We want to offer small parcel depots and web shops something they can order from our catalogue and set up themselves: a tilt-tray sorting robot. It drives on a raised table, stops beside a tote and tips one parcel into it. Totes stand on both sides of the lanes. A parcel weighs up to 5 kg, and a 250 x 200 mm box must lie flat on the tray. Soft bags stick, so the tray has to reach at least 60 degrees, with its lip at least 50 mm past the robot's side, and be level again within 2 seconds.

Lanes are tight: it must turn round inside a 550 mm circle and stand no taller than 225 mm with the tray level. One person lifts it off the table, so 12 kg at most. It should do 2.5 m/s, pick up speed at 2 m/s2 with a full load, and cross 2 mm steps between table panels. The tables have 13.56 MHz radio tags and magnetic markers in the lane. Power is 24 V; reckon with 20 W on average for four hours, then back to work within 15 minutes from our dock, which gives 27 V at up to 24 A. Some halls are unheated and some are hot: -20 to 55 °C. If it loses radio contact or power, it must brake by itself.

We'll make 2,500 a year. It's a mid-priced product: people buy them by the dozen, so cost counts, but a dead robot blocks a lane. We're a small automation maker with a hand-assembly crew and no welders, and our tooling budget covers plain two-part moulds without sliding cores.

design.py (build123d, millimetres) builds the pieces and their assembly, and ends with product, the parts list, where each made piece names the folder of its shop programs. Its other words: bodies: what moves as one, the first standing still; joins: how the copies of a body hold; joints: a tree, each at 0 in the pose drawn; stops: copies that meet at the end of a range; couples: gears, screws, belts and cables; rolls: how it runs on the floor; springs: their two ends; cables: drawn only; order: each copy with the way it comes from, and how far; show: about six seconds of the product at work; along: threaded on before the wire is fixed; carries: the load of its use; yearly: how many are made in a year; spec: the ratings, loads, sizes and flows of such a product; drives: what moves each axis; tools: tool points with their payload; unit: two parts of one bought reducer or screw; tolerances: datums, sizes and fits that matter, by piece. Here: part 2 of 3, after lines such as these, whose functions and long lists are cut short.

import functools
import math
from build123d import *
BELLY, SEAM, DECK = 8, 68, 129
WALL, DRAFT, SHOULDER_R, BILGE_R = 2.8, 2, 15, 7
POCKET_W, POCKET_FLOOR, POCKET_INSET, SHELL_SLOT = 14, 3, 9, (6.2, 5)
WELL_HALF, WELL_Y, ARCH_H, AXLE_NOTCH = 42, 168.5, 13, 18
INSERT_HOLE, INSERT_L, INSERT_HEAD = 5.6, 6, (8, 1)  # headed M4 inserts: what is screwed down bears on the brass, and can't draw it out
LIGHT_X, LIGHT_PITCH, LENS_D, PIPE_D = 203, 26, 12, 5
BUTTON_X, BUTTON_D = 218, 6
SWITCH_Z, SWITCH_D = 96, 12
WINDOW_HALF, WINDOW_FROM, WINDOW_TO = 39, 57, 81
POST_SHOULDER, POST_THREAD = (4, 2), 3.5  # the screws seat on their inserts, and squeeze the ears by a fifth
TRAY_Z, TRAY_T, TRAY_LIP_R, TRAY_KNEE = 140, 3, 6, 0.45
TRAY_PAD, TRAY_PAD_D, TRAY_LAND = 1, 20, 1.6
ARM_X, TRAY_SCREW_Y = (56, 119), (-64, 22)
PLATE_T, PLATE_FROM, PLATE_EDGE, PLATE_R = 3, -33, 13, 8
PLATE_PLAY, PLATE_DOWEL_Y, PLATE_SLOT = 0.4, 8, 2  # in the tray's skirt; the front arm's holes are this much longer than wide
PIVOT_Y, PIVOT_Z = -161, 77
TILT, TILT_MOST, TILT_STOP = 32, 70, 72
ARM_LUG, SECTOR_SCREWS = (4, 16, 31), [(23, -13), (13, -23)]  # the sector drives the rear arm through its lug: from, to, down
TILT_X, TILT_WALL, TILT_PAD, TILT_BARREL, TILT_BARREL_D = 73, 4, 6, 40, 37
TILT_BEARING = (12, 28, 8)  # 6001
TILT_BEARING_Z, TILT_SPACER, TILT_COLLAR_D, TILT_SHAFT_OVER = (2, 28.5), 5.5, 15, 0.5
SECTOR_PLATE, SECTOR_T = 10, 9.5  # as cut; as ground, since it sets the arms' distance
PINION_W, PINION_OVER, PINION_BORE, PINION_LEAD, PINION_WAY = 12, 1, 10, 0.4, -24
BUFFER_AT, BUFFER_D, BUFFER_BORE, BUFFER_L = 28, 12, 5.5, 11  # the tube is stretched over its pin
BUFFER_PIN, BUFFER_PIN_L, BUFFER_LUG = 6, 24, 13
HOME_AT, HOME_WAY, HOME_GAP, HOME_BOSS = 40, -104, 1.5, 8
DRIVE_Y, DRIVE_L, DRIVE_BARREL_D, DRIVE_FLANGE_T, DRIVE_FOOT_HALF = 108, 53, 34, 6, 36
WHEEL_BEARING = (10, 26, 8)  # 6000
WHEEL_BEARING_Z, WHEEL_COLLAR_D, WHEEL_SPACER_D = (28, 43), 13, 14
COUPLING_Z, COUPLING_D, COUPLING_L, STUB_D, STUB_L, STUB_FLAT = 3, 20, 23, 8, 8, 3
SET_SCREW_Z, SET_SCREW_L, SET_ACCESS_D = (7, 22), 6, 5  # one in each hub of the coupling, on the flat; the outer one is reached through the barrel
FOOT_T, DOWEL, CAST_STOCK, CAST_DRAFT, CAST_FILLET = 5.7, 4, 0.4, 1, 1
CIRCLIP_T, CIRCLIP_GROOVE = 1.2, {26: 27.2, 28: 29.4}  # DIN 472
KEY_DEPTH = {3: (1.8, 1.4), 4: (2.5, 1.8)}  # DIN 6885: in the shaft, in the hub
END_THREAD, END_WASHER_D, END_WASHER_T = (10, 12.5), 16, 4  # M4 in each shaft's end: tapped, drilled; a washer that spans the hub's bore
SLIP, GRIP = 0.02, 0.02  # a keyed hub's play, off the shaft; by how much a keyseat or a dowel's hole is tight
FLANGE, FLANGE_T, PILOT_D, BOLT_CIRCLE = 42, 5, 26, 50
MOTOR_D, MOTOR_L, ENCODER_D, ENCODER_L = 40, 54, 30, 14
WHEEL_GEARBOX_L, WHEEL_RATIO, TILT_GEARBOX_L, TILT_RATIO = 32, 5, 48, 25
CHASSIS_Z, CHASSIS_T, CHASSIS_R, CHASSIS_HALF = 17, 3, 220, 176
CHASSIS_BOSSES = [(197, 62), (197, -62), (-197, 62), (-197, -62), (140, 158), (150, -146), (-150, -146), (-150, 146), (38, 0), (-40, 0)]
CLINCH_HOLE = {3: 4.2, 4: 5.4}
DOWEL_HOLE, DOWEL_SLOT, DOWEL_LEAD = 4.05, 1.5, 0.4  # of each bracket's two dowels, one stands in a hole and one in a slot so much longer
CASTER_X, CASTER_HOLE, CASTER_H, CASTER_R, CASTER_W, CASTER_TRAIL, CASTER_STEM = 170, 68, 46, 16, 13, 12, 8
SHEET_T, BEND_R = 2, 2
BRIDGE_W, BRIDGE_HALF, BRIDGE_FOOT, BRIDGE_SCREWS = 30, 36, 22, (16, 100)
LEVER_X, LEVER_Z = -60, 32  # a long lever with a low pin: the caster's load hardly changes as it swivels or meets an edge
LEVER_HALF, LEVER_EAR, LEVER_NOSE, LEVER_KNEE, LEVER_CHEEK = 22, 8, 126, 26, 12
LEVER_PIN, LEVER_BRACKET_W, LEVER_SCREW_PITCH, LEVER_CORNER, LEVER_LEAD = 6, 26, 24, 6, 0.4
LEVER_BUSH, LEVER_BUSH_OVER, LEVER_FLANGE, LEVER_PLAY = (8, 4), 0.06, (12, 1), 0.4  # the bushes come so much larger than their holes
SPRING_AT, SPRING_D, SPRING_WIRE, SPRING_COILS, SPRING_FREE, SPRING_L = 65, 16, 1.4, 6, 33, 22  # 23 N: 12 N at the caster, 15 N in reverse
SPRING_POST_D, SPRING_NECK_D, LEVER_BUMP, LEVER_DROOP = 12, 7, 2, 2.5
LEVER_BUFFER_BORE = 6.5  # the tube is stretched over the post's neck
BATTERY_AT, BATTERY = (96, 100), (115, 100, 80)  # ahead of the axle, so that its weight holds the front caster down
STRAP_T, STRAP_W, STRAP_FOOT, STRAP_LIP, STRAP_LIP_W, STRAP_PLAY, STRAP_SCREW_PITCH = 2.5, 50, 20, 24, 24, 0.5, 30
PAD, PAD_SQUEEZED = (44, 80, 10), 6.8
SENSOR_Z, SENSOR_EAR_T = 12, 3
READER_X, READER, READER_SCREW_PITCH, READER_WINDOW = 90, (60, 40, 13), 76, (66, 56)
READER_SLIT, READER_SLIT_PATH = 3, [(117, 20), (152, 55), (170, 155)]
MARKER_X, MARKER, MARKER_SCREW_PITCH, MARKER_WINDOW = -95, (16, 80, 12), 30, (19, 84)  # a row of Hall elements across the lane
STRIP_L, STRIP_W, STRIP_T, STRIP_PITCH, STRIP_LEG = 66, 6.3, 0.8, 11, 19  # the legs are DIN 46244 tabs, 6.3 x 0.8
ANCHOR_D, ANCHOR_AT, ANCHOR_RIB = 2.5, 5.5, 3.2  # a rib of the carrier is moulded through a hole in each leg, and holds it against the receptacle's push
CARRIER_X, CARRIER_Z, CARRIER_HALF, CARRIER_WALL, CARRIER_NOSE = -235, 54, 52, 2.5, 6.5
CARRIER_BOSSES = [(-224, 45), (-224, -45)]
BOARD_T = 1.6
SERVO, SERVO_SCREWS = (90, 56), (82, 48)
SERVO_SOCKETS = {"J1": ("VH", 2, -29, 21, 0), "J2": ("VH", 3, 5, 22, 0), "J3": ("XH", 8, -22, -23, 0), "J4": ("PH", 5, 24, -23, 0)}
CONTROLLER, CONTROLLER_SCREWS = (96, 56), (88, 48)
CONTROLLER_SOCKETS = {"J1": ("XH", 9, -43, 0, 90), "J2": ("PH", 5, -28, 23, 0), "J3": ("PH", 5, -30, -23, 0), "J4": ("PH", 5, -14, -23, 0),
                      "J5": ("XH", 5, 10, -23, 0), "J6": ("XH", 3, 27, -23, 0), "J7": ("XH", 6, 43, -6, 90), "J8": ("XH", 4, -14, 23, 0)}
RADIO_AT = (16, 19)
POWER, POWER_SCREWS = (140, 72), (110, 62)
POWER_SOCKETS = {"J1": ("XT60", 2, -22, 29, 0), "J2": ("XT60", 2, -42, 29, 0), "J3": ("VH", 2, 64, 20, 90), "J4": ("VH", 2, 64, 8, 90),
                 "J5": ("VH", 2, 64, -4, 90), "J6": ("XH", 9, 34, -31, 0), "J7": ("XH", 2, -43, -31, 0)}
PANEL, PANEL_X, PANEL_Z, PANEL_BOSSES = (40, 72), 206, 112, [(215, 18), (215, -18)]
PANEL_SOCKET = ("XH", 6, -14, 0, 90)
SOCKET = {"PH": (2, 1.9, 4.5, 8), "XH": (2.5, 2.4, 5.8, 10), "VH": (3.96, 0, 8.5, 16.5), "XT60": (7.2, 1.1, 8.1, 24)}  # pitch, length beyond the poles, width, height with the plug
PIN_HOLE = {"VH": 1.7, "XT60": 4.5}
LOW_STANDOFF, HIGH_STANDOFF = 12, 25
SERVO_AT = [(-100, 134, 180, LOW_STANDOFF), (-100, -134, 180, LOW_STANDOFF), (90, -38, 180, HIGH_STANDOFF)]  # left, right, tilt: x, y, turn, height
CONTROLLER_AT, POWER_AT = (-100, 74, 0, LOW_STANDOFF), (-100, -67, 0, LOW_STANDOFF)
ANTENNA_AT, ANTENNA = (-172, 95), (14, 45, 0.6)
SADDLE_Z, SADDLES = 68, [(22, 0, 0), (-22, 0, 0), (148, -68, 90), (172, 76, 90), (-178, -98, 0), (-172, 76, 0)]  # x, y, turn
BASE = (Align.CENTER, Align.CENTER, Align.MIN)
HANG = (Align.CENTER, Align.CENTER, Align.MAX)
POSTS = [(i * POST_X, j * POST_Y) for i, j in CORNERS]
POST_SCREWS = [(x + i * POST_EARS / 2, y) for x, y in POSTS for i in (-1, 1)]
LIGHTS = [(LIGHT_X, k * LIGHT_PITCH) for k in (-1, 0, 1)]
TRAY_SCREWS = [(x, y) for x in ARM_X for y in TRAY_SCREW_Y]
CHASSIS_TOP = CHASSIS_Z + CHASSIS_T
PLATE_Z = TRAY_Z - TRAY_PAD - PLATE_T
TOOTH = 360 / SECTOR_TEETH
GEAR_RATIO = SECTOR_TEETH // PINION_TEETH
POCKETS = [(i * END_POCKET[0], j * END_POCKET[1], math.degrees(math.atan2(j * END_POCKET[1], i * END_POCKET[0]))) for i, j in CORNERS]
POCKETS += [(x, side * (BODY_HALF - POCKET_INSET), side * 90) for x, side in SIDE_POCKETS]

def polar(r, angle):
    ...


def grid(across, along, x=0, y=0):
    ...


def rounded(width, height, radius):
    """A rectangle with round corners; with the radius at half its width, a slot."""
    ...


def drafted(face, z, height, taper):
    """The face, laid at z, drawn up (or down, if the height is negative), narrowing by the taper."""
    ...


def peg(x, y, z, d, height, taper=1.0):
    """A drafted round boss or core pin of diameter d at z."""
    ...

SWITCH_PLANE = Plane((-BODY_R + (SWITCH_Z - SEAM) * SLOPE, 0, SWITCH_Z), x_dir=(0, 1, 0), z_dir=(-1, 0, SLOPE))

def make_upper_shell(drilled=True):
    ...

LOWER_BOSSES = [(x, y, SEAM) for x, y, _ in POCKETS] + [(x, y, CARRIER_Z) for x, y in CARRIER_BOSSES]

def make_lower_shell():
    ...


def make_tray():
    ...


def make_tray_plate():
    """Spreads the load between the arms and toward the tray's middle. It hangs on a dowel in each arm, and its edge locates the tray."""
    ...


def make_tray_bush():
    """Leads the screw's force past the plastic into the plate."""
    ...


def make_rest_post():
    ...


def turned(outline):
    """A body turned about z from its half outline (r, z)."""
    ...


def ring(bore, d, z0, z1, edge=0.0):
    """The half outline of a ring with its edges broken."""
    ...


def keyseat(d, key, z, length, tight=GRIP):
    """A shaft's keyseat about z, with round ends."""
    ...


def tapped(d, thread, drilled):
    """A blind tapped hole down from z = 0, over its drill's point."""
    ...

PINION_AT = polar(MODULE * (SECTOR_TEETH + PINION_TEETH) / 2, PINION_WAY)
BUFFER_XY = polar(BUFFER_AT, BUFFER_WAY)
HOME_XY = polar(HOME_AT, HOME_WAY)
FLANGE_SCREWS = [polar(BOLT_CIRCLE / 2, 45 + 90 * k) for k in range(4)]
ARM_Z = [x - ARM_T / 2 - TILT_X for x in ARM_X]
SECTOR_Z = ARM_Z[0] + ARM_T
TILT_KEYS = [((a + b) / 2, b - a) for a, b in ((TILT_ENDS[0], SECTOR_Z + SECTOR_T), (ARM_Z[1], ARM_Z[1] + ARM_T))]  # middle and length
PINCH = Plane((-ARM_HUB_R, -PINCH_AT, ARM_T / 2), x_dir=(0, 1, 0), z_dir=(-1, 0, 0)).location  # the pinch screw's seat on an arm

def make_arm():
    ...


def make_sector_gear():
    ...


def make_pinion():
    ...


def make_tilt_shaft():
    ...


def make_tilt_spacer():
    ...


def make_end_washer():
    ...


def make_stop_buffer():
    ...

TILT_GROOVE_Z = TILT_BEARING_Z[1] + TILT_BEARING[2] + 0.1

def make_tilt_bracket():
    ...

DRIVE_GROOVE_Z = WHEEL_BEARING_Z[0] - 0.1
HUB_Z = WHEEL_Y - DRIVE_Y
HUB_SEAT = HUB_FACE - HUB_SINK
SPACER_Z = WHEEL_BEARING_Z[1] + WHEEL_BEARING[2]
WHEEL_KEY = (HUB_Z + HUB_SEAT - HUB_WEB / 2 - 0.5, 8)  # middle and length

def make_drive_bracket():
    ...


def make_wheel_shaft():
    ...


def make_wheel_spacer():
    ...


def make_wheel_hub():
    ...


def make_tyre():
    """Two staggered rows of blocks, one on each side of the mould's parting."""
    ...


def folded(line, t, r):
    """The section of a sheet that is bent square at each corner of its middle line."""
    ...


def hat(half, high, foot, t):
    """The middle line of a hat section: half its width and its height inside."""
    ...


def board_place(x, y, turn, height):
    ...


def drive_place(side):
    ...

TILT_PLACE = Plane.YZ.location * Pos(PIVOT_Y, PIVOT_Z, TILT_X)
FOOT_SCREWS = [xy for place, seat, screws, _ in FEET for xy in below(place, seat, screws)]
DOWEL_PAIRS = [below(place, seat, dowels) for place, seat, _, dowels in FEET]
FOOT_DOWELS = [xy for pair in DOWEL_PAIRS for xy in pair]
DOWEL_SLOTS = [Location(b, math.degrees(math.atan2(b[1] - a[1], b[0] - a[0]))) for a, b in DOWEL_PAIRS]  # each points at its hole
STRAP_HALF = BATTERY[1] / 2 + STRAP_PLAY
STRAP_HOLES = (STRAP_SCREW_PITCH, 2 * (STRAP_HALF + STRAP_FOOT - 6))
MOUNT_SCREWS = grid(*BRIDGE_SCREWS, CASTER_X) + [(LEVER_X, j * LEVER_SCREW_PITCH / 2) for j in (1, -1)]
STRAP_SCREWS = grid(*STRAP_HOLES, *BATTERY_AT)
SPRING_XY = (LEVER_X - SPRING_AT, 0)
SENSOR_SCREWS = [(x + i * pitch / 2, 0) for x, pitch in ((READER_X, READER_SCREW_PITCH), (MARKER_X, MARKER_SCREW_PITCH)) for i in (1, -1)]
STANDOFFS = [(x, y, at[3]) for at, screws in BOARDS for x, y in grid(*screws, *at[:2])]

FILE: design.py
def make_chassis(milled=True):
    inner, outer = DRIVE_Y - WHEEL_GEARBOX_L - MOTOR_L - 3, DRIVE_Y + DRIVE_FLANGE_T + 2
    with BuildPart() as chassis:
        with BuildSketch() as plate:
            with Locations(Rot(0, 0, 90)):
                Circle(CHASSIS_R)
            Rectangle(3 * CHASSIS_R, 2 * CHASSIS_HALF, mode=Mode.INTERSECT)
            with GridLocations(0, 2 * (DRIVE_Y + DRIVE_L + 20), 1, 2):  # wheel wells
                Rectangle(2 * WELL_HALF + 16, 40, mode=Mode.SUBTRACT)
            with GridLocations(0, inner + outer, 1, 2):  # gearmotors
                Rectangle(FLANGE + 4, outer - inner, mode=Mode.SUBTRACT)
            with GridLocations(0, 2 * outer - 10, 1, 2):
                Rectangle(2 * DRIVE_FOOT_HALF + 4, 10, mode=Mode.SUBTRACT)
            for x, size in ((READER_X, READER_WINDOW), (MARKER_X, MARKER_WINDOW)):
                with Locations((x, 0)):
                    Rectangle(*size, mode=Mode.SUBTRACT)
            with GridLocations(2 * CASTER_X, 0, 2, 1):
                Circle(CASTER_HOLE / 2, mode=Mode.SUBTRACT)
            with BuildLine():
                Polyline(READER_SLIT_PATH)
                offset(amount=READER_SLIT / 2, kind=Kind.INTERSECTION)
            make_face(mode=Mode.SUBTRACT)
            fillet([v for v in plate.vertices() if abs(v.Y) > 1], 3)
            holes = [(5, CHASSIS_BOSSES), (4.5, FOOT_SCREWS + [SPRING_XY]), (DOWEL - 0.8, FOOT_DOWELS),
                     (CLINCH_HOLE[4], MOUNT_SCREWS + STRAP_SCREWS), (CLINCH_HOLE[3], SENSOR_SCREWS + [s[:2] for s in STANDOFFS])]
            for d, spots in holes:
                with Locations(spots):
                    Circle(d / 2, mode=Mode.SUBTRACT)
        extrude(amount=CHASSIS_T)
        if milled:
            with BuildSketch():
                with Locations([hole for hole, _ in DOWEL_PAIRS]):
                    Circle(DOWEL_HOLE / 2)
                with Locations(DOWEL_SLOTS):
                    SlotCenterToCenter(DOWEL_SLOT, DOWEL_HOLE)
            extrude(amount=CHASSIS_T, mode=Mode.SUBTRACT)
            chamfer(chassis.edges(Select.LAST).group_by(Axis.Z)[-1], DOWEL_LEAD)
    return chassis.part


def make_caster_bridge():
    with BuildPart() as bridge:
        extrude(Plane.YZ * folded(hat(BRIDGE_HALF, CASTER_H - CHASSIS_TOP, BRIDGE_FOOT, SHEET_T), SHEET_T, BEND_R), BRIDGE_W / 2, both=True)
        Hole(CASTER_STEM / 2 + 0.2)
        with Locations(grid(*BRIDGE_SCREWS)):
            Hole(2.5)
    return bridge.part


LEVER_WEB, LEVER_BRACKET_WEB = CASTER_H - LEVER_Z, CHASSIS_TOP - LEVER_Z  # their undersides, from the pin
LEVER_BRACKET_HALF = LEVER_HALF + LEVER_FLANGE[1] + LEVER_PLAY + SHEET_T


def channel(half, web, cheek, bore):
    """A channel about the lever's pin: half its width outside, the underside of its web, its outline from the side, and the hole through both cheeks."""
    y, z, box = half - SHEET_T / 2, web + SHEET_T / 2, cheek.bounding_box()
    edge = box.min.Y if web > 0 else box.max.Y
    with BuildPart(mode=Mode.PRIVATE) as piece:
        extrude(Plane.YZ * folded([(-y, edge), (-y, z), (y, z), (y, edge)], SHEET_T, BEND_R), box.size.X, both=True)
        extrude(Plane.XZ * cheek, half, both=True, mode=Mode.INTERSECT)
        with Locations(Plane.XZ.offset(half), Plane.ZX.offset(half)):
            CounterSinkHole(bore / 2, bore / 2 + LEVER_LEAD, half, 90)
    return piece.part


def lever_cheek():
    """Shallow over the caster's swing, and deep at the pin."""
    top = LEVER_WEB + SHEET_T
    with BuildSketch(mode=Mode.PRIVATE) as cheek:
        Polygon((-LEVER_NOSE, top), (-LEVER_NOSE, top - LEVER_CHEEK), (-LEVER_KNEE, top - LEVER_CHEEK), (-LEVER_EAR, -LEVER_EAR), (LEVER_EAR, -LEVER_EAR), (LEVER_EAR, top), align=None)
        fillet([v for v in cheek.vertices() if v.Y < top - 1], LEVER_CORNER)
    return cheek.sketch


def lever_holes():
    """For the caster's stem and the spring post's neck."""
    with BuildSketch(mode=Mode.PRIVATE) as holes:
        with Locations((-CASTER_X - LEVER_X, 0)):
            Circle(CASTER_STEM / 2 + 0.2)
        with Locations((-SPRING_AT, 0)):
            SlotOverall(SPRING_NECK_D + 3, SPRING_NECK_D + 1.2)
    return holes.sketch


def make_caster_lever():
    """Open downward: the caster under its nose, the spring on its back."""
    with BuildPart() as lever:
        add(channel(LEVER_HALF, LEVER_WEB, lever_cheek(), LEVER_BUSH[0]))
        extrude(lever_holes(), LEVER_WEB + SHEET_T, dir=(0, 0, 1), mode=Mode.SUBTRACT)
    return lever.part


def lever_bracket_cheek():
    with BuildSketch(mode=Mode.PRIVATE) as cheek:
        with Locations((0, LEVER_EAR)):
            Rectangle(LEVER_BRACKET_W, LEVER_EAR - LEVER_BRACKET_WEB, align=(Align.CENTER, Align.MAX))
        fillet(cheek.vertices().group_by(Axis.Y)[-1], LEVER_CORNER)
    return cheek.sketch


def make_lever_bracket():
    with BuildPart() as bracket:
        add(channel(LEVER_BRACKET_HALF, LEVER_BRACKET_WEB, lever_bracket_cheek(), LEVER_PIN))
        with GridLocations(0, LEVER_SCREW_PITCH, 1, 2):
            Hole(2.5)
    return bracket.part


CLIP_Z, CLIP_GROOVE = 2 * LEVER_BRACKET_HALF + 0.7, (5, 0.8)  # DIN 6799 5


def lever_pin_outline():
    r, groove, end = LEVER_PIN / 2 - 0.025, CLIP_GROOVE[0] / 2, CLIP_Z + 3
    return [(0, -2), (4, -2), (4.5, -1.5), (4.5, 0), (r, 0), (r, CLIP_Z), (groove, CLIP_Z), (groove, CLIP_Z + CLIP_GROOVE[1]), (r, CLIP_Z + CLIP_GROOVE[1]),
            (r, end - 0.6), (r - 0.6, end), (0, end)]


def make_lever_pin():
    return turned(lever_pin_outline())


SPRING_Z = CASTER_H + SHEET_T
SPRING_POST_H = SPRING_Z + SPRING_L - CHASSIS_TOP
LEVER_BUFFER_L = SPRING_L - LEVER_BUMP


def spring_post_outline():
    r, neck, shoulder, edge = SPRING_POST_D / 2, SPRING_NECK_D / 2, CASTER_H - LEVER_DROOP - CHASSIS_TOP, 0.5
    return [(0, 0), (r - edge, 0), (r, edge), (r, shoulder), (neck, shoulder), (neck, SPRING_POST_H - edge), (neck - edge, SPRING_POST_H), (0, SPRING_POST_H)]


def make_spring_post():
    """Holds the spring down on the lever, and carries the buffer; its shoulder stops the lever when the robot is lifted."""
    with BuildPart() as post:
        add(turned(spring_post_outline()))
        with Locations(Pos(0, 0, SPRING_POST_H), Rot(180, 0, 0)):
            add(tapped(4, *END_THREAD), mode=Mode.SUBTRACT)
    return post.part


def make_lever_buffer():
    return turned(ring(LEVER_BUFFER_BORE, BUFFER_D, 0, LEVER_BUFFER_L))


def make_caster_spring():
    return turned(ring(SPRING_D - 2 * SPRING_WIRE, SPRING_D, 0, SPRING_L))


def make_battery_strap():
    high, x = BATTERY[2] + PAD_SQUEEZED, BATTERY[0] / 2 + STRAP_PLAY + STRAP_T / 2
    top = high + STRAP_T / 2
    with BuildPart() as strap:
        extrude(Plane.YZ * folded(hat(STRAP_HALF, high, STRAP_FOOT, STRAP_T), STRAP_T, STRAP_T), STRAP_W / 2, both=True)
        extrude(Plane.XZ * folded([(-x, high - STRAP_LIP), (-x, top), (x, top), (x, high - STRAP_LIP)], STRAP_T, STRAP_T), STRAP_LIP_W / 2, both=True)
        with Locations(grid(*STRAP_HOLES)):
            Hole(2.5)
    return strap.part


def make_battery_pad():
    with BuildPart() as pad:
        extrude(rounded(*PAD[:2], 3), PAD[2])
    return pad.part


# Charging contacts: z out of the rear wall, y up

CARRIER_MIDDLE = (WINDOW_FROM + WINDOW_TO) / 2
STRIP_PLACES = [Pos(0, j * STRIP_PITCH / 2, CARRIER_NOSE) for j in (1, -1)]


def make_charging_strip():
    x = (STRIP_L - STRIP_T) / 2
    with BuildPart() as strip:
        extrude(Plane.XZ * folded([(-x, -STRIP_LEG), (-x, 0), (x, 0), (x, -STRIP_LEG)], STRIP_T, STRIP_T), STRIP_W / 2, both=True)
        chamfer(strip.edges().filter_by(Axis.X).group_by(Axis.Z)[0], 1)
        with Locations(Plane.YZ * Pos(0, 4 - STRIP_LEG)):
            Hole(0.85)
        with Locations(Plane.YZ * Pos(0, -ANCHOR_AT)):
            Hole(ANCHOR_D / 2)
    return strip.part


def carrier_room():
    """The hollow of the nose, parted by a cross rib round the strips' legs at each end."""
    height = WINDOW_TO - WINDOW_FROM - 2 * CARRIER_WALL - 1
    with BuildSketch(mode=Mode.PRIVATE) as hollow:
        Rectangle(2 * (WINDOW_HALF - CARRIER_WALL) - 1, height)
        with GridLocations(STRIP_L - STRIP_T, 0, 2, 1):
            Rectangle(ANCHOR_RIB, height, mode=Mode.SUBTRACT)
        fillet(hollow.vertices(), 0.8)
    return [drafted(face, -CARRIER_WALL, CARRIER_NOSE, 2) for face in hollow.faces()]


def make_contact_carrier(strips=True):
    low = CARRIER_Z - CARRIER_MIDDLE
    with BuildPart() as carrier:
        add(drafted(rounded(2 * CARRIER_HALF, -2 * low, 1), 0, -CARRIER_WALL, 1))
        add(drafted(rounded(2 * WINDOW_HALF - 1, WINDOW_TO - WINDOW_FROM - 1, 2), 0, CARRIER_NOSE, 2))
        add(carrier_room(), mode=Mode.SUBTRACT)
        for x, y in CARRIER_BOSSES:  # forked lugs
            add(drafted(Pos(y, low + 1.5) * Face.make_rect(13, 3), 0, CARRIER_X - x - 6, 0.5))
            with BuildSketch(Plane.XZ.offset(-low - 4)):
                with Locations((y, CARRIER_X - x - 4)):
                    SlotCenterToCenter(8, 5, 90)
            extrude(amount=5, mode=Mode.SUBTRACT)
        if strips:
            add([place * make_charging_strip() for place in STRIP_PLACES], mode=Mode.SUBTRACT)
    return carrier.part


# Boards

def bare_board(size, screws, sockets=()):
    """With the holes for its screws, and for the pins of its power sockets."""
    with BuildPart() as board:
        with BuildSketch():
            RectangleRounded(*size, 2)
            with Locations(screws):
                Circle(1.6, mode=Mode.SUBTRACT)
            for kind, poles, x, y, turn in (socket for socket in sockets if socket[0] in PIN_HOLE):
                with Locations(Location((x, y), turn)), GridLocations(SOCKET[kind][0], 0, poles, 1):
                    Circle(PIN_HOLE[kind] / 2, mode=Mode.SUBTRACT)
        extrude(amount=BOARD_T)
    return board.part


def make_servo_board():
    return bare_board(SERVO, grid(*SERVO_SCREWS), SERVO_SOCKETS.values())


def make_controller_board():
    return bare_board(CONTROLLER, grid(*CONTROLLER_SCREWS))


def make_power_board():
    return bare_board(POWER, grid(*POWER_SCREWS), POWER_SOCKETS.values())


def make_panel_board():
    return bare_board(PANEL, [(x - PANEL_X, y) for x, y in PANEL_BOSSES])


# Standard parts, to their standards' sizes

def hexagon(across, z, height):
    return Solid.extrude(Face(Wire.make_polygon([(*polar(across / math.sqrt(3), 60 * k), z) for k in range(6)])), (0, 0, height))


def shank(d, length):
    return [(0, -length), (0.39 * d, -length), (d / 2, 0.12 * d - length)]


def make_cap_screw(d, length):
    """ISO 4762"""
    head, key = {3: (5.5, 2.5), 4: (7, 3), 5: (8.5, 4)}[d]
    with BuildPart() as screw:
        add(turned(shank(d, length) + [(d / 2, 0), (head / 2, 0), (head / 2, 0.9 * d), (0.45 * head, d), (0, d)]))
        add(hexagon(key, 0.45 * d, d), mode=Mode.SUBTRACT)
    return screw.part


def make_button_screw(d, length):
    """ISO 7380"""
    r, high, key = 0.95 * d, 0.55 * d, {3: 2, 4: 2.5, 5: 3}[d]
    with BuildPart() as screw:
        add(turned(shank(d, length) + [(d / 2, 0), (r, 0), (r, 0.15 * high), (0.9 * r, 0.4 * high), (0.7 * r, 0.75 * high), (0.41 * r, high), (0, high)]))
        add(hexagon(key, 0.4 * high, d), mode=Mode.SUBTRACT)
    return screw.part


def make_shoulder_screw():
    """M3; the shoulder's end lies on z = 0."""
    r, high = POST_SHOULDER[0] / 2, POST_SHOULDER[1]
    with BuildPart() as screw:
        add(turned(shank(3, POST_THREAD) + [(1.5, 0), (r, 0), (r, high), (3.25, high), (3.25, high + 1.2), (2.5, high + 2), (0, high + 2)]))
        add(hexagon(2, high + 0.5, 2), mode=Mode.SUBTRACT)
    return screw.part


def make_countersunk_screw(d, length):
    """ISO 10642"""
    with BuildPart() as screw:
        add(turned(shank(d, length) + [(d / 2, -0.62 * d), (1.12 * d, 0), (0, 0)]))
        add(hexagon(0.6 * d, -0.44 * d, d), mode=Mode.SUBTRACT)
    return screw.part


def make_set_screw(d, length):
    """ISO 4026"""
    with BuildPart() as screw:
        add(turned(shank(d, length) + [(d / 2, 0), (0, 0)]))
        add(hexagon(d / 2, -0.6 * d, d), mode=Mode.SUBTRACT)
    return screw.part


def make_ring(bore, d, z0, z1):
    """An insert, standoff or bearing ring."""
    return turned(ring(bore, d, z0, z1))


def make_flanged_ring(bore, d, length, flange):
    """A headed insert or a plain bearing; the flange's outer face lies on z = 0."""
    r, under = flange[0] / 2, -flange[1]
    return turned([(bore / 2, 0), (r, 0), (r, under), (d / 2, under), (d / 2, 0.3 - length), (d / 2 - 0.3, -length), (bore / 2, -length)])


def make_clinch_nut(d):
    body, high = {3: (6.3, 1.5), 4: (7.9, 2)}[d]
    return turned([(d / 2, -0.9), (CLINCH_HOLE[d] / 2, -0.9), (CLINCH_HOLE[d] / 2, 0), (body / 2, 0), (body / 2, high), (d / 2, high)])


def make_nut(d, across, high, collar=0.0):
    with BuildPart() as nut:
        add(hexagon(across, 0, high))
        if collar:
            Cylinder(0.45 * across, high + collar, align=BASE)
        Hole(d / 2)
    return nut.part


def make_dowel(d, length):
    return turned([(0, 0), (0.4 * d, 0), (d / 2, 0.1 * d), (d / 2, length - 0.1 * d), (0.4 * d, length), (0, length)])


def make_bearing_ring(bearing, outer):
    bore, d, width = bearing
    race = bore + 0.32 * (d - bore)
    return turned(ring(race + 0.6, d, 0, width, 0.3) if outer else ring(bore, race, 0, width))


def make_circlip(d):
    """DIN 472, in its groove."""
    with BuildPart() as clip:
        with BuildSketch():
            Circle(CIRCLIP_GROOVE[d] / 2)
            with Locations((0, 0.5)):
                Circle(d / 2 - 1.7, mode=Mode.SUBTRACT)
            lugs = [polar(d / 2 - 1.9, 90 + a) for a in (-20, 20)]
            with Locations(lugs):
                Circle(2)
                Circle(1, mode=Mode.SUBTRACT)
            Rectangle(4, d, align=(Align.CENTER, Align.MIN), mode=Mode.SUBTRACT)
        extrude(amount=CIRCLIP_T)
    return clip.part


def make_e_clip():
    with BuildPart() as clip:
        add(make_ring(CLIP_GROOVE[0], 11, 0, 0.7))
        Box(6, 4.1, 2, align=(Align.MIN, Align.CENTER, Align.CENTER), mode=Mode.SUBTRACT)
    return clip.part


def make_key(d, key, length):
    """DIN 6885 A, where it lies in a shaft of diameter d."""
    with BuildPart() as piece:
        add(keyseat(d, key, 0, length, 0))
    return piece.part


def make_square_key(d, key, length):
    """DIN 6885 B, likewise."""
    with BuildPart() as piece:
        with Locations((d / 2 - KEY_DEPTH[key][0] + key / 2, 0, 0)):
            Box(key, key, length)
        chamfer(piece.edges().filter_by(Axis.Z), 0.2)
    return piece.part


# Bought units. A gearmotor's flange lies on z = 0, its output points up, and its leads leave toward +y

def make_gearbox_housing(length):
    with BuildPart() as housing:
        extrude(rounded(FLANGE, FLANGE, 2), -FLANGE_T)
        Cylinder(MOTOR_D / 2, length, align=HANG)
        add(turned([(0, 0), (PILOT_D / 2 - 0.01, 0), (PILOT_D / 2 - 0.01, 1.7), (PILOT_D / 2 - 0.3, 2), (0, 2)]))
        add(turned([(0, 2), (7.53, 2), (7.53, -9), (16.5, -9), (16.5, -length), (0, -length)]), mode=Mode.SUBTRACT)
        with Locations(FLANGE_SCREWS):
            Hole(1.7)
    return housing.part


def gearbox_carrier(length):
    """The planet carrier on its journal, with room for the sun."""
    return [(0, -length + 12), (5, -length + 12), (5, -length + 0.1), (16, -length + 0.1), (16, -9.1), (7.5, -9.1), (7.5, 2)]


def make_wheel_gearbox_output():
    r, seat, end = (STUB_D - SLIP) / 2, COUPLING_Z, COUPLING_Z + STUB_L - 0.5
    with BuildPart() as output:
        add(turned(gearbox_carrier(WHEEL_GEARBOX_L) + [(5, 2), (5, seat), (r, seat), (r, end - 0.5), (r - 0.5, end), (0, end)]))
        with Locations((STUB_FLAT, 0, seat)):
            Box(STUB_D, STUB_D, STUB_L, align=(Align.MIN, Align.CENTER, Align.MIN), mode=Mode.SUBTRACT)
    return output.part


PINION_Z = SECTOR_Z - PINION_OVER
OUTPUT_SEAT, OUTPUT_END = TILT_PAD - PINION_Z - PINION_W, TILT_PAD - PINION_Z - 0.5
OUTPUT_KEY = (OUTPUT_SEAT + PINION_W / 2 - 0.5, 10)


def make_tilt_gearbox_output():
    r = (PINION_BORE - SLIP) / 2
    with BuildPart() as output:
        add(turned(gearbox_carrier(TILT_GEARBOX_L) + [(7.5, OUTPUT_SEAT), (r, OUTPUT_SEAT), (r, OUTPUT_END - 0.5), (r - 0.5, OUTPUT_END), (0, OUTPUT_END)]))
        add(keyseat(PINION_BORE, 3, *OUTPUT_KEY), mode=Mode.SUBTRACT)
        add(Pos(0, 0, OUTPUT_END) * tapped(4, *END_THREAD), mode=Mode.SUBTRACT)
    return output.part


MOTOR_LEAD, ENCODER_LEAD = (0, MOTOR_D / 2 + 4, 7 - MOTOR_L), (0, ENCODER_D / 2 + 4, -MOTOR_L - ENCODER_L / 2)


def boot(at, d):
    return Solid.make_cylinder(d / 2, 6, Plane(at, z_dir=(0, -1, 0)))


def make_motor_stator():
    with BuildPart() as stator:
        Cylinder(MOTOR_D / 2, MOTOR_L, align=HANG)
        chamfer(stator.edges().filter_by(GeomType.CIRCLE), 0.8)
        add(boot(MOTOR_LEAD, 8))
        add(turned([(0, 0), (3.03, 0), (3.03, -8), (11.5, -8), (11.5, 8 - MOTOR_L), (3.03, 8 - MOTOR_L), (3.03, -MOTOR_L), (0, -MOTOR_L)]), mode=Mode.SUBTRACT)
    return stator.part


def make_motor_rotor():
    """Sun pinion, magnets and the encoder's disc on one shaft."""
    disc = -MOTOR_L - 5
    return turned([(0, 11), (4.5, 11), (4.5, 0.1), (3, 0.1), (3, -9), (11, -9), (11, 9 - MOTOR_L), (3, 9 - MOTOR_L), (3, disc + 1), (11, disc + 1), (11, disc), (0, disc)])


def make_encoder():
    with BuildPart() as encoder:
        with Locations((0, 0, -MOTOR_L)):
            Cylinder(ENCODER_D / 2, ENCODER_L, align=HANG)
            fillet(encoder.edges().sort_by(Axis.Z)[0], 1.5)
            Cylinder(12.5, 7, align=HANG, mode=Mode.SUBTRACT)
        add(boot(ENCODER_LEAD, 7))
    return encoder.part


def make_coupling():
    with BuildPart() as coupling:
        Cylinder(COUPLING_D / 2, COUPLING_L, align=BASE)
        add([make_ring(COUPLING_D - 2, COUPLING_D, z, z + 0.5) for z in (STUB_L - 0.25, COUPLING_L - STUB_L - 0.25)], mode=Mode.SUBTRACT)
        with BuildSketch():
            Circle(STUB_D / 2)
            split(bisect_by=Plane.YZ.offset(STUB_FLAT + SLIP), keep=Keep.BOTTOM)
        extrude(amount=COUPLING_L, mode=Mode.SUBTRACT)
        with Locations([Plane.YZ * Pos(0, z - COUPLING_Z) for z in SET_SCREW_Z]):
            Cylinder(2, COUPLING_D, align=BASE, mode=Mode.SUBTRACT)
    return coupling.part


def make_caster_stem():
    """The shoulder lies on z = 0."""
    r = CASTER_STEM / 2
    return turned([(0, 13), (r - 0.7, 13), (r, 12.3), (r, 0), (11, 0), (14, -2), (14, -7), (4, -7), (4, -10.1), (7, -10.1), (7, -12), (0, -12)])


CASTER_AXLE = Pos(-CASTER_TRAIL, 0, CASTER_R - CASTER_H) * Rot(90, 0, 0)


def make_caster_fork():
    half = CASTER_W / 2 + 0.2
    with BuildPart() as fork:
        with BuildSketch(Plane.XZ):
            Polygon((11, -8), (-12, -8), (-CASTER_TRAIL - 6, CASTER_R - CASTER_H), (-CASTER_TRAIL + 5, CASTER_R - CASTER_H - 3), align=None)
            with Locations((-CASTER_TRAIL, CASTER_R - CASTER_H)):
                Circle(6.5)
        extrude(amount=half + 1.5, both=True)
        Box(60, 2 * half, 2 * CASTER_H, mode=Mode.SUBTRACT)
        add(make_ring(8.06, 30, -10, -7.05))
        with Locations(CASTER_AXLE):
            Cylinder(2.5, 2 * half + 6)
    return fork.part


def make_caster_wheel():
    with BuildPart() as wheel:
        Cylinder(CASTER_R, CASTER_W)
        fillet(wheel.edges().filter_by(GeomType.CIRCLE), 3)
        Hole(2.53)
    return wheel.part


BATTERY_LEAD = (-36, -BATTERY[1] / 2 - 5, BATTERY[2] - 12)


def make_battery():
    with BuildPart() as battery:
        Box(*BATTERY, align=BASE)
        fillet(battery.edges(), 4)
        add(Solid.make_cylinder(6, 6, Plane(BATTERY_LEAD, z_dir=(0, 1, 0))))
    return battery.part


READER_LEAD, MARKER_LEAD = (-20, 12, READER[2] + 3), (0, 34, MARKER[2] + 3)


def floor_sensor(size, pitch, lead):
    """A potted case with an ear before and behind it, and its lead on top."""
    with BuildPart(mode=Mode.PRIVATE) as sensor:
        extrude(rounded(*size[:2], 3), size[2])
        extrude(Pos(0, 0, CHASSIS_TOP - SENSOR_Z) * rounded(pitch + 10, 14, 4), SENSOR_EAR_T)
        add(peg(*lead, 7, -4))
        with GridLocations(pitch, 0, 2, 1):
            Hole(1.8)
    return sensor.part


def make_tag_reader():
    with BuildPart() as reader:
        add(floor_sensor(READER, READER_SCREW_PITCH, READER_LEAD))
    return reader.part


def make_marker_sensor():
    with BuildPart() as sensor:
        add(floor_sensor(MARKER, MARKER_SCREW_PITCH, MARKER_LEAD))
    return sensor.part


HOME_L = 30


def make_home_switch():
    return turned([(0, 0), (3.5, 0), (4, 0.5), (4, HOME_L - 4), (3, HOME_L - 4), (3, HOME_L), (0, HOME_L)])


SWITCH_L = 20


def make_main_switch():
    """The bezel lies on z = 0."""
    r = SWITCH_D / 2
    return turned([(0, 1.6), (4.3, 1.6), (4.3, 0.8), (4.7, 0.8), (4.7, 1.5), (r, 1.5), (r + 1, 0.6), (r + 1, 0), (r, 0), (r, -12), (r - 1, -12), (r - 1, -SWITCH_L), (0, -SWITCH_L)])

def make_light_pipe():
    with BuildPart() as pipe:
        with BuildSketch(Plane.XZ):
            with BuildLine():
                Polyline((0, 2.5), (0, PANEL_Z + 3.5 - DECK), (PIPE_D / 2 - 0.5, PANEL_Z + 3.5 - DECK), (PIPE_D / 2 + 0.05, -WALL - 2), (PIPE_D / 2 + 0.05, 0), (LENS_D / 2, 0), (LENS_D / 2, 0.8))
                TangentArc((0, 2.5), (LENS_D / 2, 0.8), tangent=(1, 0))
            make_face()
        revolve(axis=Axis.Z)
    return pipe.part


def make_start_button():
    top = DECK + 2 - PANEL_Z - BOARD_T
    with BuildPart() as button:
        Box(6, 6, 3.6, align=BASE)
        add(turned([(0, 0), (1.7, 0), (1.7, top - 7), (BUTTON_D / 2, top - 7), (BUTTON_D / 2, top - 0.7), (BUTTON_D / 2 - 1, top), (0, top)]))
    return button.part


def make_antenna():
    with BuildPart() as antenna:
        extrude(rounded(*ANTENNA[:2], 2), -ANTENNA[2])
    return antenna.part


def make_socket(kind, poles):
    """A board's header with its plug in it, and the rib that keys them."""
    pitch, more, width, high = SOCKET[kind]
    with BuildPart() as socket:
        Box(poles * pitch + more, width, 0.6 * high, align=BASE)
        Box(poles * pitch + more - 1, width - 1.6, high, align=BASE)
        with Locations((0, width / 2 - 0.8, 0)):
            Box(pitch, 1.6, 0.9 * high, align=BASE)
    return socket.part


RECEPTACLE_L, RECEPTACLE_ON = 20, 8


def make_receptacle():
    with BuildPart() as receptacle:
        extrude(rounded(4, 9, 1), -RECEPTACLE_L)
        Box(STRIP_T - 2 * GRIP, STRIP_W, RECEPTACLE_ON, align=HANG, mode=Mode.SUBTRACT)
    return receptacle.part


def make_wire_saddle():
    high = SADDLE_Z - CHASSIS_TOP
    with BuildPart() as saddle:
        extrude(rounded(12, 20, 2), 1.5)
        Box(4, 4, high - 9, align=BASE)
        extrude(Plane.YZ * Pos(0, high) * (rounded(19, 19, 4) - rounded(16, 16, 2.5)), 2, both=True)
        with Locations((0, 0, high)):  # its gate
            Box(6, 1, 12, align=BASE, mode=Mode.SUBTRACT)
    return saddle.part


# Places

LEVEL = Pos(0, PIVOT_Y, PIVOT_Z) * Rot(TILT, 0, 0) * Pos(0, -PIVOT_Y, -PIVOT_Z)
ROCKER = TILT_PLACE * Rot(0, 0, TILT)
PINION_TURN = 180 + PINION_WAY - GEAR_RATIO * (TILT + TOOTH / 2 - PINION_WAY)
PINION_PLACE = TILT_PLACE * Pos(*PINION_AT) * Rot(0, 0, PINION_TURN)
TILT_GEARBOX = TILT_PLACE * Pos(*PINION_AT, TILT_PAD) * Rot(0, 180, 0)
FLIP = Rot(180, 0, 0)
TILT_OUTPUT = PINION_PLACE * Pos(0, 0, TILT_PAD) * FLIP
DRIVES = [drive_place(1), drive_place(-1)]
WHEEL_MOTORS = [drive * Pos(0, 0, -WHEEL_GEARBOX_L) for drive in DRIVES]
TILT_MOTOR = TILT_GEARBOX * Pos(0, 0, -TILT_GEARBOX_L)
SHAFT_ENDS = [drive * Pos(0, 0, HUB_Z + HUB_SEAT) for drive in DRIVES] + [PINION_PLACE * Pos(0, 0, PINION_Z) * FLIP]
SPRING_TOP = Pos(*SPRING_XY, CHASSIS_TOP + SPRING_POST_H)
ARMS = [ROCKER * Pos(0, 0, z) for z in ARM_Z]
CASTERS = [Pos(i * CASTER_X, 0, CASTER_H) for i in (1, -1)]
LEVER_AXIS = Pos(LEVER_X, 0, LEVER_Z) * Rot(-90, 0, 0)
CARRIER = Plane((CARRIER_X, 0, CARRIER_MIDDLE), x_dir=(0, -1, 0), z_dir=(-1, 0, 0)).location
RECEPTACLES = [CARRIER * place * Pos((STRIP_L - STRIP_T) / 2, 0, RECEPTACLE_ON - STRIP_LEG) for place in STRIP_PLACES]
HOME_PLACE = TILT_PLACE * Pos(*HOME_XY, SECTOR_Z + SECTOR_T + HOME_GAP)
BATTERY_PLACE, READER_PLACE, MARKER_PLACE = Pos(*BATTERY_AT, CHASSIS_TOP), Pos(READER_X, 0, SENSOR_Z), Pos(MARKER_X, 0, SENSOR_Z)
PANEL_PLACE = Pos(PANEL_X, 0, PANEL_Z)

# Each socket: its board, its reference there, its kind and poles, and its place
BOARD_SOCKETS = [(f"Servo board-{k + 1}", at, SERVO_SOCKETS) for k, at in enumerate(SERVO_AT)]
BOARD_SOCKETS += [("Controller board-1", CONTROLLER_AT, CONTROLLER_SOCKETS), ("Power board-1", POWER_AT, POWER_SOCKETS)]
SOCKETS = [(board, ref, (kind, poles), board_place(*at) * Pos(x, y, BOARD_T) * Rot(0, 0, turn)) for board, at, sockets in BOARD_SOCKETS for ref, (kind, poles, x, y, turn) in sockets.items()]
SOCKETS.append(("Panel board-1", "J1", PANEL_SOCKET[:2], PANEL_PLACE * Pos(*PANEL_SOCKET[2:4]) * Rot(0, 0, PANEL_SOCKET[4]) * FLIP))


def socket_name(kind, poles):
    return f"{kind} plug and socket, {poles} poles"


def placed(piece, places):
    return [place * piece for place in places]


def sockets(kind, poles):
    return placed(make_socket(kind, poles), [place for _, _, sort, place in SOCKETS if sort == (kind, poles)])


def on(z, spots, turn=Location()):
    return [Pos(*spot[:2], z) * turn for spot in spots]


def along(places, *heights):
    return [place * Pos(0, 0, z) for place in places for z in heights]


if __name__ == "__main__":
    assembly = Compound(children=[
        make_lower_shell(),  # Lower shell-1
        make_upper_shell(),  # Upper shell-1
        *placed(make_flanged_ring(4, INSERT_HOLE, INSERT_L, INSERT_HEAD), [Pos(*boss) for boss in LOWER_BOSSES] + on(CHASSIS_Z, CHASSIS_BOSSES)),  # Insert M4
        *placed(make_ring(3, 4, -4, 0), on(DECK, POST_SCREWS) + on(PANEL_Z + BOARD_T, PANEL_BOSSES, FLIP)),  # Insert M3
        *placed(make_button_screw(4, 8), on(SEAM + POCKET_FLOOR, POCKETS)),  # Shell screw, nylon patch lock
        *placed(make_rest_post(), on(DECK, POSTS)),  # Rest post
        *placed(make_shoulder_screw(), on(DECK, POST_SCREWS)),  # Post screw, nylon patch lock
        *placed(make_light_pipe(), on(DECK, LIGHTS)),  # Light pipe
        PANEL_PLACE * make_panel_board(),  # Panel board-1
        Pos(BUTTON_X, 0, PANEL_Z + BOARD_T) * make_start_button(),  # Start button-1
        Pos(*ANTENNA_AT, DECK - WALL) * make_antenna(),  # Antenna-1
        SWITCH_PLANE.location * make_main_switch(),  # Main switch-1
        SWITCH_PLANE.location * Pos(0, 0, -WALL - 0.1) * FLIP * make_nut(SWITCH_D, 14, 2.5),  # Switch nut-1

        LEVEL * make_tray(),  # Tray-1
        LEVEL * Pos(0, 0, PLATE_Z) * make_tray_plate(),  # Tray plate-1
        *placed(make_tray_bush(), [LEVEL * place for place in on(TRAY_Z - TRAY_PAD, TRAY_SCREWS)]),  # Tray bush
        *placed(make_countersunk_screw(5, 12), [LEVEL * place for place in on(TRAY_Z + TRAY_T, TRAY_SCREWS)]),  # Tray screw, nylon patch lock
        *placed(make_arm(), ARMS),  # Arm
        *placed(make_dowel(DOWEL, 10), [LEVEL * Pos(x, PLATE_DOWEL_Y, PLATE_Z + PLATE_T) * FLIP for x in ARM_X]),  # Plate dowel
        *placed(make_cap_screw(4, 20), [arm * PINCH for arm in ARMS]),  # Pinch screw, thread lock
        *placed(make_cap_screw(5, 16), [ARMS[0] * place for place in on(0, SECTOR_SCREWS, FLIP)]),  # Sector screw, thread lock
        ROCKER * make_tilt_shaft(),  # Tilt shaft-1
        ROCKER * Pos(0, 0, SECTOR_Z) * make_sector_gear(),  # Sector gear-1
        ROCKER * Pos(0, 0, TILT_KEYS[0][0]) * make_square_key(TILT_BEARING[0], 4, TILT_KEYS[0][1]),  # Sector key-1
        ROCKER * Pos(0, 0, TILT_KEYS[1][0]) * make_square_key(TILT_BEARING[0], 4, TILT_KEYS[1][1]),  # Arm key-1
        *placed(make_tilt_spacer(), along([ROCKER], SECTOR_Z + SECTOR_T, ARM_Z[1] - TILT_SPACER)),  # Tilt spacer
        *placed(make_bearing_ring(TILT_BEARING, False), along([ROCKER], *TILT_BEARING_Z)),  # Tilt bearing inner ring
        *placed(make_bearing_ring(TILT_BEARING, True), along([TILT_PLACE], *TILT_BEARING_Z)),  # Tilt bearing outer ring
        TILT_PLACE * Pos(0, 0, TILT_GROOVE_Z) * make_circlip(TILT_BEARING[1]),  # Tilt circlip-1
        TILT_PLACE * make_tilt_bracket(),  # Tilt bracket-1
        TILT_PLACE * Pos(*BUFFER_XY, -BUFFER_L - 1) * make_dowel(BUFFER_PIN, BUFFER_PIN_L),  # Stop pin-1
        TILT_PLACE * Pos(*BUFFER_XY, -BUFFER_L) * make_stop_buffer(),  # Stop buffer-1
        HOME_PLACE * make_home_switch(),  # Home switch-1
        TILT_PLACE * Pos(*HOME_XY, HOME_BOSS) * make_nut(8, 13, 4),  # Home switch nut-1
        PINION_PLACE * Pos(0, 0, PINION_Z) * make_pinion(),  # Pinion-1
        TILT_OUTPUT * Pos(0, 0, OUTPUT_KEY[0]) * make_key(PINION_BORE, 3, OUTPUT_KEY[1]),  # Pinion key-1
        TILT_GEARBOX * make_gearbox_housing(TILT_GEARBOX_L),  # Tilt gearbox housing-1
        TILT_OUTPUT * make_tilt_gearbox_output(),  # Tilt gearbox output-1
        TILT_MOTOR * make_motor_stator(),  # Tilt motor stator-1
        TILT_MOTOR * make_motor_rotor(),  # Tilt motor rotor-1
        TILT_MOTOR * make_encoder(),  # Tilt encoder-1

        *placed(make_drive_bracket(), DRIVES),  # Drive bracket
        *placed(make_gearbox_housing(WHEEL_GEARBOX_L), DRIVES),  # Wheel gearbox housing
        *placed(make_wheel_gearbox_output(), DRIVES),  # Wheel gearbox output
        *placed(make_motor_stator(), WHEEL_MOTORS),  # Wheel motor stator
        *placed(make_motor_rotor(), WHEEL_MOTORS),  # Wheel motor rotor
        *placed(make_encoder(), WHEEL_MOTORS),  # Wheel encoder
        *placed(make_cap_screw(3, 10), [place * Pos(*xy, -FLANGE_T) * FLIP for place in DRIVES + [TILT_GEARBOX] for xy in FLANGE_SCREWS]),  # Gearbox screw, thread lock
        *placed(make_coupling(), along(DRIVES, COUPLING_Z)),  # Coupling
        *placed(make_set_screw(4, SET_SCREW_L), [drive * Pos(STUB_FLAT + SET_SCREW_L, 0, z) * Rot(0, 90, 0) for drive in DRIVES for z in SET_SCREW_Z]),  # Set screw, thread lock
        *placed(make_wheel_shaft(), DRIVES),  # Wheel shaft
        *placed(make_bearing_ring(WHEEL_BEARING, False), along(DRIVES, *WHEEL_BEARING_Z)),  # Wheel bearing inner ring
        *placed(make_bearing_ring(WHEEL_BEARING, True), along(DRIVES, *WHEEL_BEARING_Z)),  # Wheel bearing outer ring
        *placed(make_circlip(WHEEL_BEARING[1]), along(DRIVES, DRIVE_GROOVE_Z - CIRCLIP_T)),  # Wheel circlip
        *placed(make_wheel_spacer(), along(DRIVES, SPACER_Z)),  # Wheel spacer
        *placed(make_key(WHEEL_BEARING[0], 3, WHEEL_KEY[1]), along(DRIVES, WHEEL_KEY[0])),  # Wheel key
        *placed(make_wheel_hub(), along(DRIVES, HUB_Z)),  # Wheel hub
        *placed(make_tyre(), along(DRIVES, HUB_Z)),  # Tyre
        *placed(make_end_washer(), SHAFT_ENDS + [SPRING_TOP]),  # End washer
        *placed(make_button_screw(4, 12), along(SHAFT_ENDS + [SPRING_TOP], END_WASHER_T)),  # End screw, thread lock

        Pos(0, 0, CHASSIS_Z) * make_chassis(),  # Chassis-1
        *placed(make_button_screw(4, 8), on(CHASSIS_TOP, CHASSIS_BOSSES)),  # Chassis screw, nylon patch lock
        *placed(make_dowel(DOWEL, 8), on(CHASSIS_Z - 0.5, FOOT_DOWELS)),  # Foot dowel
        *placed(make_cap_screw(4, 8), on(CHASSIS_Z, FOOT_SCREWS + [SPRING_XY], FLIP)),  # Foot screw, thread lock
        *placed(make_clinch_nut(4), on(CHASSIS_Z, MOUNT_SCREWS + STRAP_SCREWS, FLIP)),  # Clinch nut M4
        *placed(make_clinch_nut(3), on(CHASSIS_Z, SENSOR_SCREWS, FLIP)),  # Clinch nut M3
        *placed(make_button_screw(4, 8), on(CHASSIS_TOP + SHEET_T, MOUNT_SCREWS)),  # Mount screw, thread lock
        Pos(CASTER_X, 0, CHASSIS_TOP) * make_caster_bridge(),  # Caster bridge-1
        *placed(make_caster_stem(), CASTERS),  # Caster stem
        *placed(make_caster_fork(), CASTERS),  # Caster fork
        *placed(make_caster_wheel(), [caster * CASTER_AXLE for caster in CASTERS]),  # Caster wheel
        *placed(make_nut(CASTER_STEM, 13, 6.8, 2.4), along(CASTERS, SHEET_T)),  # Caster nut
        Pos(LEVER_X, 0, LEVER_Z) * make_caster_lever(),  # Caster lever-1
        Pos(LEVER_X, 0, LEVER_Z) * make_lever_bracket(),  # Lever bracket-1
        LEVER_AXIS * Pos(0, 0, -LEVER_BRACKET_HALF) * make_lever_pin(),  # Lever pin-1
        LEVER_AXIS * Pos(0, 0, CLIP_Z - LEVER_BRACKET_HALF + 0.05) * make_e_clip(),  # Lever clip-1
        *placed(make_flanged_ring(LEVER_PIN + 0.02, LEVER_BUSH[0] + LEVER_BUSH_OVER, LEVER_BUSH[1], LEVER_FLANGE), along([LEVER_AXIS, LEVER_AXIS * FLIP], LEVER_HALF + LEVER_FLANGE[1])),  # Lever bush
        Pos(*SPRING_XY, CHASSIS_TOP) * make_spring_post(),  # Spring post-1
        Pos(*SPRING_XY, SPRING_Z) * make_caster_spring(),  # Caster spring-1
        Pos(*SPRING_XY, SPRING_Z + LEVER_BUMP) * make_lever_buffer(),  # Lever buffer-1

        BATTERY_PLACE * make_battery(),  # Battery-1
        BATTERY_PLACE * Pos(0, 0, BATTERY[2] + PAD_SQUEEZED - PAD[2]) * make_battery_pad(),  # Battery pad-1
        BATTERY_PLACE * make_battery_strap(),  # Battery strap-1
        *placed(make_button_screw(4, 8), on(CHASSIS_TOP + STRAP_T, STRAP_SCREWS)),  # Strap screw, thread lock
        CARRIER * make_contact_carrier(),  # Contact carrier-1
        *placed(make_charging_strip(), [CARRIER * place for place in STRIP_PLACES]),  # Charging strip
        *placed(make_receptacle(), RECEPTACLES),  # Tab receptacle
        *placed(make_button_screw(4, 8), on(CARRIER_Z + 2.9, CARRIER_BOSSES)),  # Carrier screw, nylon patch lock
        READER_PLACE * make_tag_reader(),  # Tag reader-1
        MARKER_PLACE * make_marker_sensor(),  # Marker sensor-1
        *placed(make_cap_screw(3, 8), on(CHASSIS_TOP + SENSOR_EAR_T, SENSOR_SCREWS)),  # Sensor screw, nylon patch lock
        *placed(make_ring(3, CLINCH_HOLE[3], 0, LOW_STANDOFF), on(CHASSIS_Z, [s for s in STANDOFFS if s[2] == LOW_STANDOFF])),  # Low standoff
        *placed(make_ring(3, CLINCH_HOLE[3], 0, HIGH_STANDOFF), on(CHASSIS_Z, [s for s in STANDOFFS if s[2] == HIGH_STANDOFF])),  # High standoff
        *placed(make_servo_board(), [board_place(*at) for at in SERVO_AT]),  # Servo board
        board_place(*CONTROLLER_AT) * make_controller_board(),  # Controller board-1
        board_place(*POWER_AT) * make_power_board(),  # Power board-1
        *placed(make_button_screw(3, 6), [Pos(x, y, CHASSIS_Z + high + BOARD_T) for x, y, high in STANDOFFS] + on(PANEL_Z, PANEL_BOSSES, FLIP)),  # Board screw, nylon patch lock
        *sockets("XH", 2),  # XH plug and socket, 2 poles
        *sockets("XH", 3),  # XH plug and socket, 3 poles
        *sockets("XH", 4),  # XH plug and socket, 4 poles
        *sockets("XH", 5),  # XH plug and socket, 5 poles
        *sockets("XH", 6),  # XH plug and socket, 6 poles
        *sockets("XH", 8),  # XH plug and socket, 8 poles
        *sockets("XH", 9),  # XH plug and socket, 9 poles
        *sockets("PH", 5),  # PH plug and socket, 5 poles
        *sockets("VH", 2),  # VH plug and socket, 2 poles
        *sockets("VH", 3),  # VH plug and socket, 3 poles
        *sockets("XT60", 2),  # XT60 plug and socket, 2 poles
        *placed(make_wire_saddle(), [Location((x, y, CHASSIS_TOP), turn) for x, y, turn in SADDLES]),  # Wire saddle
    ])


# Harness

def cable(d, finish, *corners):
    """A lead through its corners, each bent to a little over three diameters."""
    corners = [Vector(c) for c in corners]
    ways = [(b - a).normalized() for a, b in zip(corners, corners[1:])]
    points = [(corners[0], ways[0])]
    for corner, a, b in zip(corners[1:], ways, ways[1:]):
        cut = 3.2 * d * math.tan(math.radians(a.get_angle(b)) / 2)
        points += [(corner - a * cut, a), (corner + b * cut, b)]
    points.append((corners[-1], ways[-1]))
    return {"d": d, "finish": finish, "through": [["frame", [round(v, 2) for v in at], [round(v, 3) for v in way]] for at, way in points]}


def arch(d, finish, start, end, z, *vias):
    """A lead that rises to z, runs level past the vias, and comes down."""
    return cable(d, finish, start, (start.X, start.Y, z), *((x, y, z) for x, y in vias), (end.X, end.Y, z), end)


def spot(place, at=(0, 0, 0)):
    return (place * Pos(*at)).position


def plug(board, ref, pole=0.0):
    (kind, _), place = next((sort, place) for name, mark, sort, place in SOCKETS if (name, mark) == (board, ref))
    return spot(place, (pole * SOCKET[kind][0], 0, SOCKET[kind][3]))


def harness():
    left, right, tilt, brain, power = (functools.partial(plug, board) for board, _, _ in BOARD_SOCKETS)
    motors = WHEEL_MOTORS + [TILT_MOTOR]
    phases, encoders = [spot(m, MOTOR_LEAD) for m in motors], [spot(m, ENCODER_LEAD) for m in motors]
    low, high, red, black, grey = SADDLE_Z - 3, SADDLE_Z + 4, "red plastic", "black plastic", "grey plastic"
    pack, switch, panel = spot(BATTERY_PLACE, BATTERY_LEAD), spot(SWITCH_PLANE.location, (0, 0, -SWITCH_L)), plug("Panel board-1", "J1")
    tabs, home = [spot(place, (0, 0, -RECEPTACLE_L)) for place in RECEPTACLES], spot(HOME_PLACE, (0, 0, HOME_L))
    radio, antenna = spot(board_place(*CONTROLLER_AT), (*RADIO_AT, BOARD_T)), Vector(*ANTENNA_AT, DECK - WALL - ANTENNA[2])
    above = lambda at, z: (at.X, at.Y, z)
    across = lambda y, z: [(-45, y, z), (45, y, z)]  # through both saddles over the wheel motors
    return [
        *(cable(3.6, colour, pack + (6 * pole, 0, 0), (pack.X + 6 * pole, -5 * pole, pack.Z), (-75 + 4 * pole, -5 * pole, pack.Z), above(power("J1", pole), pack.Z), power("J1", pole))
          for colour, pole in ((red, 0.5), (black, -0.5))),
        *(cable(4.2, colour, tab, tab + (12, 0, 0), (tab.X + 30, tab.Y, z), above(power("J2", pole), z), power("J2", pole)) for colour, pole, tab, z in ((red, 0.5, tabs[0], 82), (black, -0.5, tabs[1], 71))),
        cable(5, red, power("J3"), above(power("J3"), high), *across(-4.5, high), (95, -38, 78), above(tilt("J1"), 78), tilt("J1")),
        arch(5, red, power("J4"), left("J1"), 80, (-72, -35)),
        arch(5, red, power("J5"), right("J1"), low),
        arch(4.5, grey, power("J6"), brain("J1"), 60, (-99, -25), (-102, 16), (-148, 32)),
        arch(4, grey, brain("J2"), left("J4"), 58),
        arch(4, grey, brain("J3"), right("J4"), 67, (-107, 10), (-107, -60)),
        cable(4, grey, brain("J4"), above(brain("J4"), low), (-65, -4.5, low), (40, -4.5, low), above(tilt("J4"), 68), tilt("J4")),
        arch(5, black, left("J2"), phases[0], 88),
        arch(5, black, right("J2"), phases[1], 80, (-20, -110)),
        arch(5, black, tilt("J2"), phases[2], 94, (140, -36)),
        arch(4, grey, left("J3"), encoders[0], 96, (-40, 20)),
        arch(4, grey, right("J3"), encoders[1], 88, (-40, -20)),
        arch(4, grey, tilt("J3"), encoders[2], 84, (160, -30)),
        arch(3, black, brain("J5"), spot(READER_PLACE, READER_LEAD), 62.5, (-45, 4.5), (45, 4.5)),
        arch(3, black, brain("J8"), spot(MARKER_PLACE, MARKER_LEAD), 52, (-102, 60)),
        cable(3, black, home, home + (34, 0, 0), (150, -150, 74), (148, -110, 74), (148, -15, 74), (120, 1, SADDLE_Z), (-45, 1, SADDLE_Z), above(brain("J6"), SADDLE_Z), brain("J6")),
        # The cover's three leads pass a saddle and lie in loops, long enough to lift it clear of the arms
        cable(3, black, switch, switch + (40, 0, 0), (-165, -45, 102), (-110, -110, 102), (-160, -140, 88), (-202, -98, SADDLE_Z), above(power("J7"), SADDLE_Z), power("J7")),
        cable(4, grey, panel, above(panel, 84), (190, -40, 84), (222, -35, 80), (222, 45, 80), (200, 115, 76), (172, 115, SADDLE_Z), (172, 25, SADDLE_Z), (130, 12, 73), *across(4.5, 73)[::-1],
              above(brain("J7"), 73), brain("J7")),
        cable(1.2, black, radio, above(radio, low), (-155, 80, low), (-190, 80, low), (-190, 95, 104), (-140, 150, 108), (-95, 105, 108), above(antenna, 108), antenna),
    ]


# Names and order

def copies(piece, *numbers):
    return [f"{piece}-{k}" for k in numbers]


def every(piece, count):
    return copies(piece, *range(1, count + 1))


def put(names, way=None, travel=20):
    names = [names] if isinstance(names, str) else names
    return {"put": names, "from": list(way), "travel": travel} if way else {"put": names}


def group(name, *steps):
    return {"group": name, "steps": list(steps)}


UP, DOWN, FRONT, REAR, LEFT, RIGHT = (0, 0, 1), (0, 0, -1), (1, 0, 0), (-1, 0, 0), (0, 1, 0), (0, -1, 0)
TRAY_UP, KEY_WAY, PINCH_WAY, PINION_KEY_WAY = ((0, *polar(1, angle)) for angle in (90 + TILT, TILT, 180 + TILT, PINION_TURN))
GEARMOTOR = ("gearbox housing", "gearbox output", "motor stator", "motor rotor", "encoder")
SOCKET_COPIES = [(board, f"{socket_name(*sort)}-{[s[2] for s in SOCKETS[:k + 1]].count(sort)}") for k, (board, _, sort, _) in enumerate(SOCKETS)]
LOWER_INSERTS, UPPER_INSERTS = len(LOWER_BOSSES) + len(CHASSIS_BOSSES), len(POST_SCREWS) + len(PANEL_BOSSES)
CLINCHED = every("Clinch nut M4", len(MOUNT_SCREWS) + len(STRAP_SCREWS)) + every("Clinch nut M3", len(SENSOR_SCREWS)) + every("Low standoff", 16) + every("High standoff", 4)


def bearing(name, k):
    return [f"{name} bearing inner ring-{k}", f"{name} bearing outer ring-{k}"]


def wheel_body(k):
    own = ("Wheel shaft", "Wheel gearbox output", "Coupling", "Wheel spacer", "Wheel key", "Wheel hub", "Tyre", "End washer", "End screw, thread lock")
    return [f"{piece}-{k}" for piece in own] + [name for piece in ("Wheel bearing inner ring", "Set screw, thread lock") for name in copies(piece, 2 * k - 1, 2 * k)]


def drive_steps(k, out, inward):
    flat = (-out[1], 0, 0)
    return [group(f"gearmotor {k}", put([f"Wheel {part}-{k}" for part in GEARMOTOR]), put(f"Coupling-{k}", out), put(f"Set screw, thread lock-{2 * k - 1}", flat)),
            group(f"spindle {k}", put(f"Wheel shaft-{k}"), put(bearing("Wheel", 2 * k - 1), inward, 25), put(bearing("Wheel", 2 * k), out, 45)),
            group(f"drive {k}", put(f"Drive bracket-{k}"), put(copies("Foot dowel", 2 * k - 1, 2 * k), DOWN), put(f"@spindle {k}", inward, 90), put(f"Wheel circlip-{k}", inward, 30),
                  put(f"@gearmotor {k}", inward, 35), put(copies("Gearbox screw, thread lock", *range(4 * k - 3, 4 * k + 1)), inward, 15), put(f"Set screw, thread lock-{2 * k}", flat, 40),
                  put(f"Wheel spacer-{k}", out, 35), put(f"Wheel key-{k}", flat, 10)),
            group(f"wheel {k}", put(f"Wheel hub-{k}"), put(f"Tyre-{k}", out, 25))]
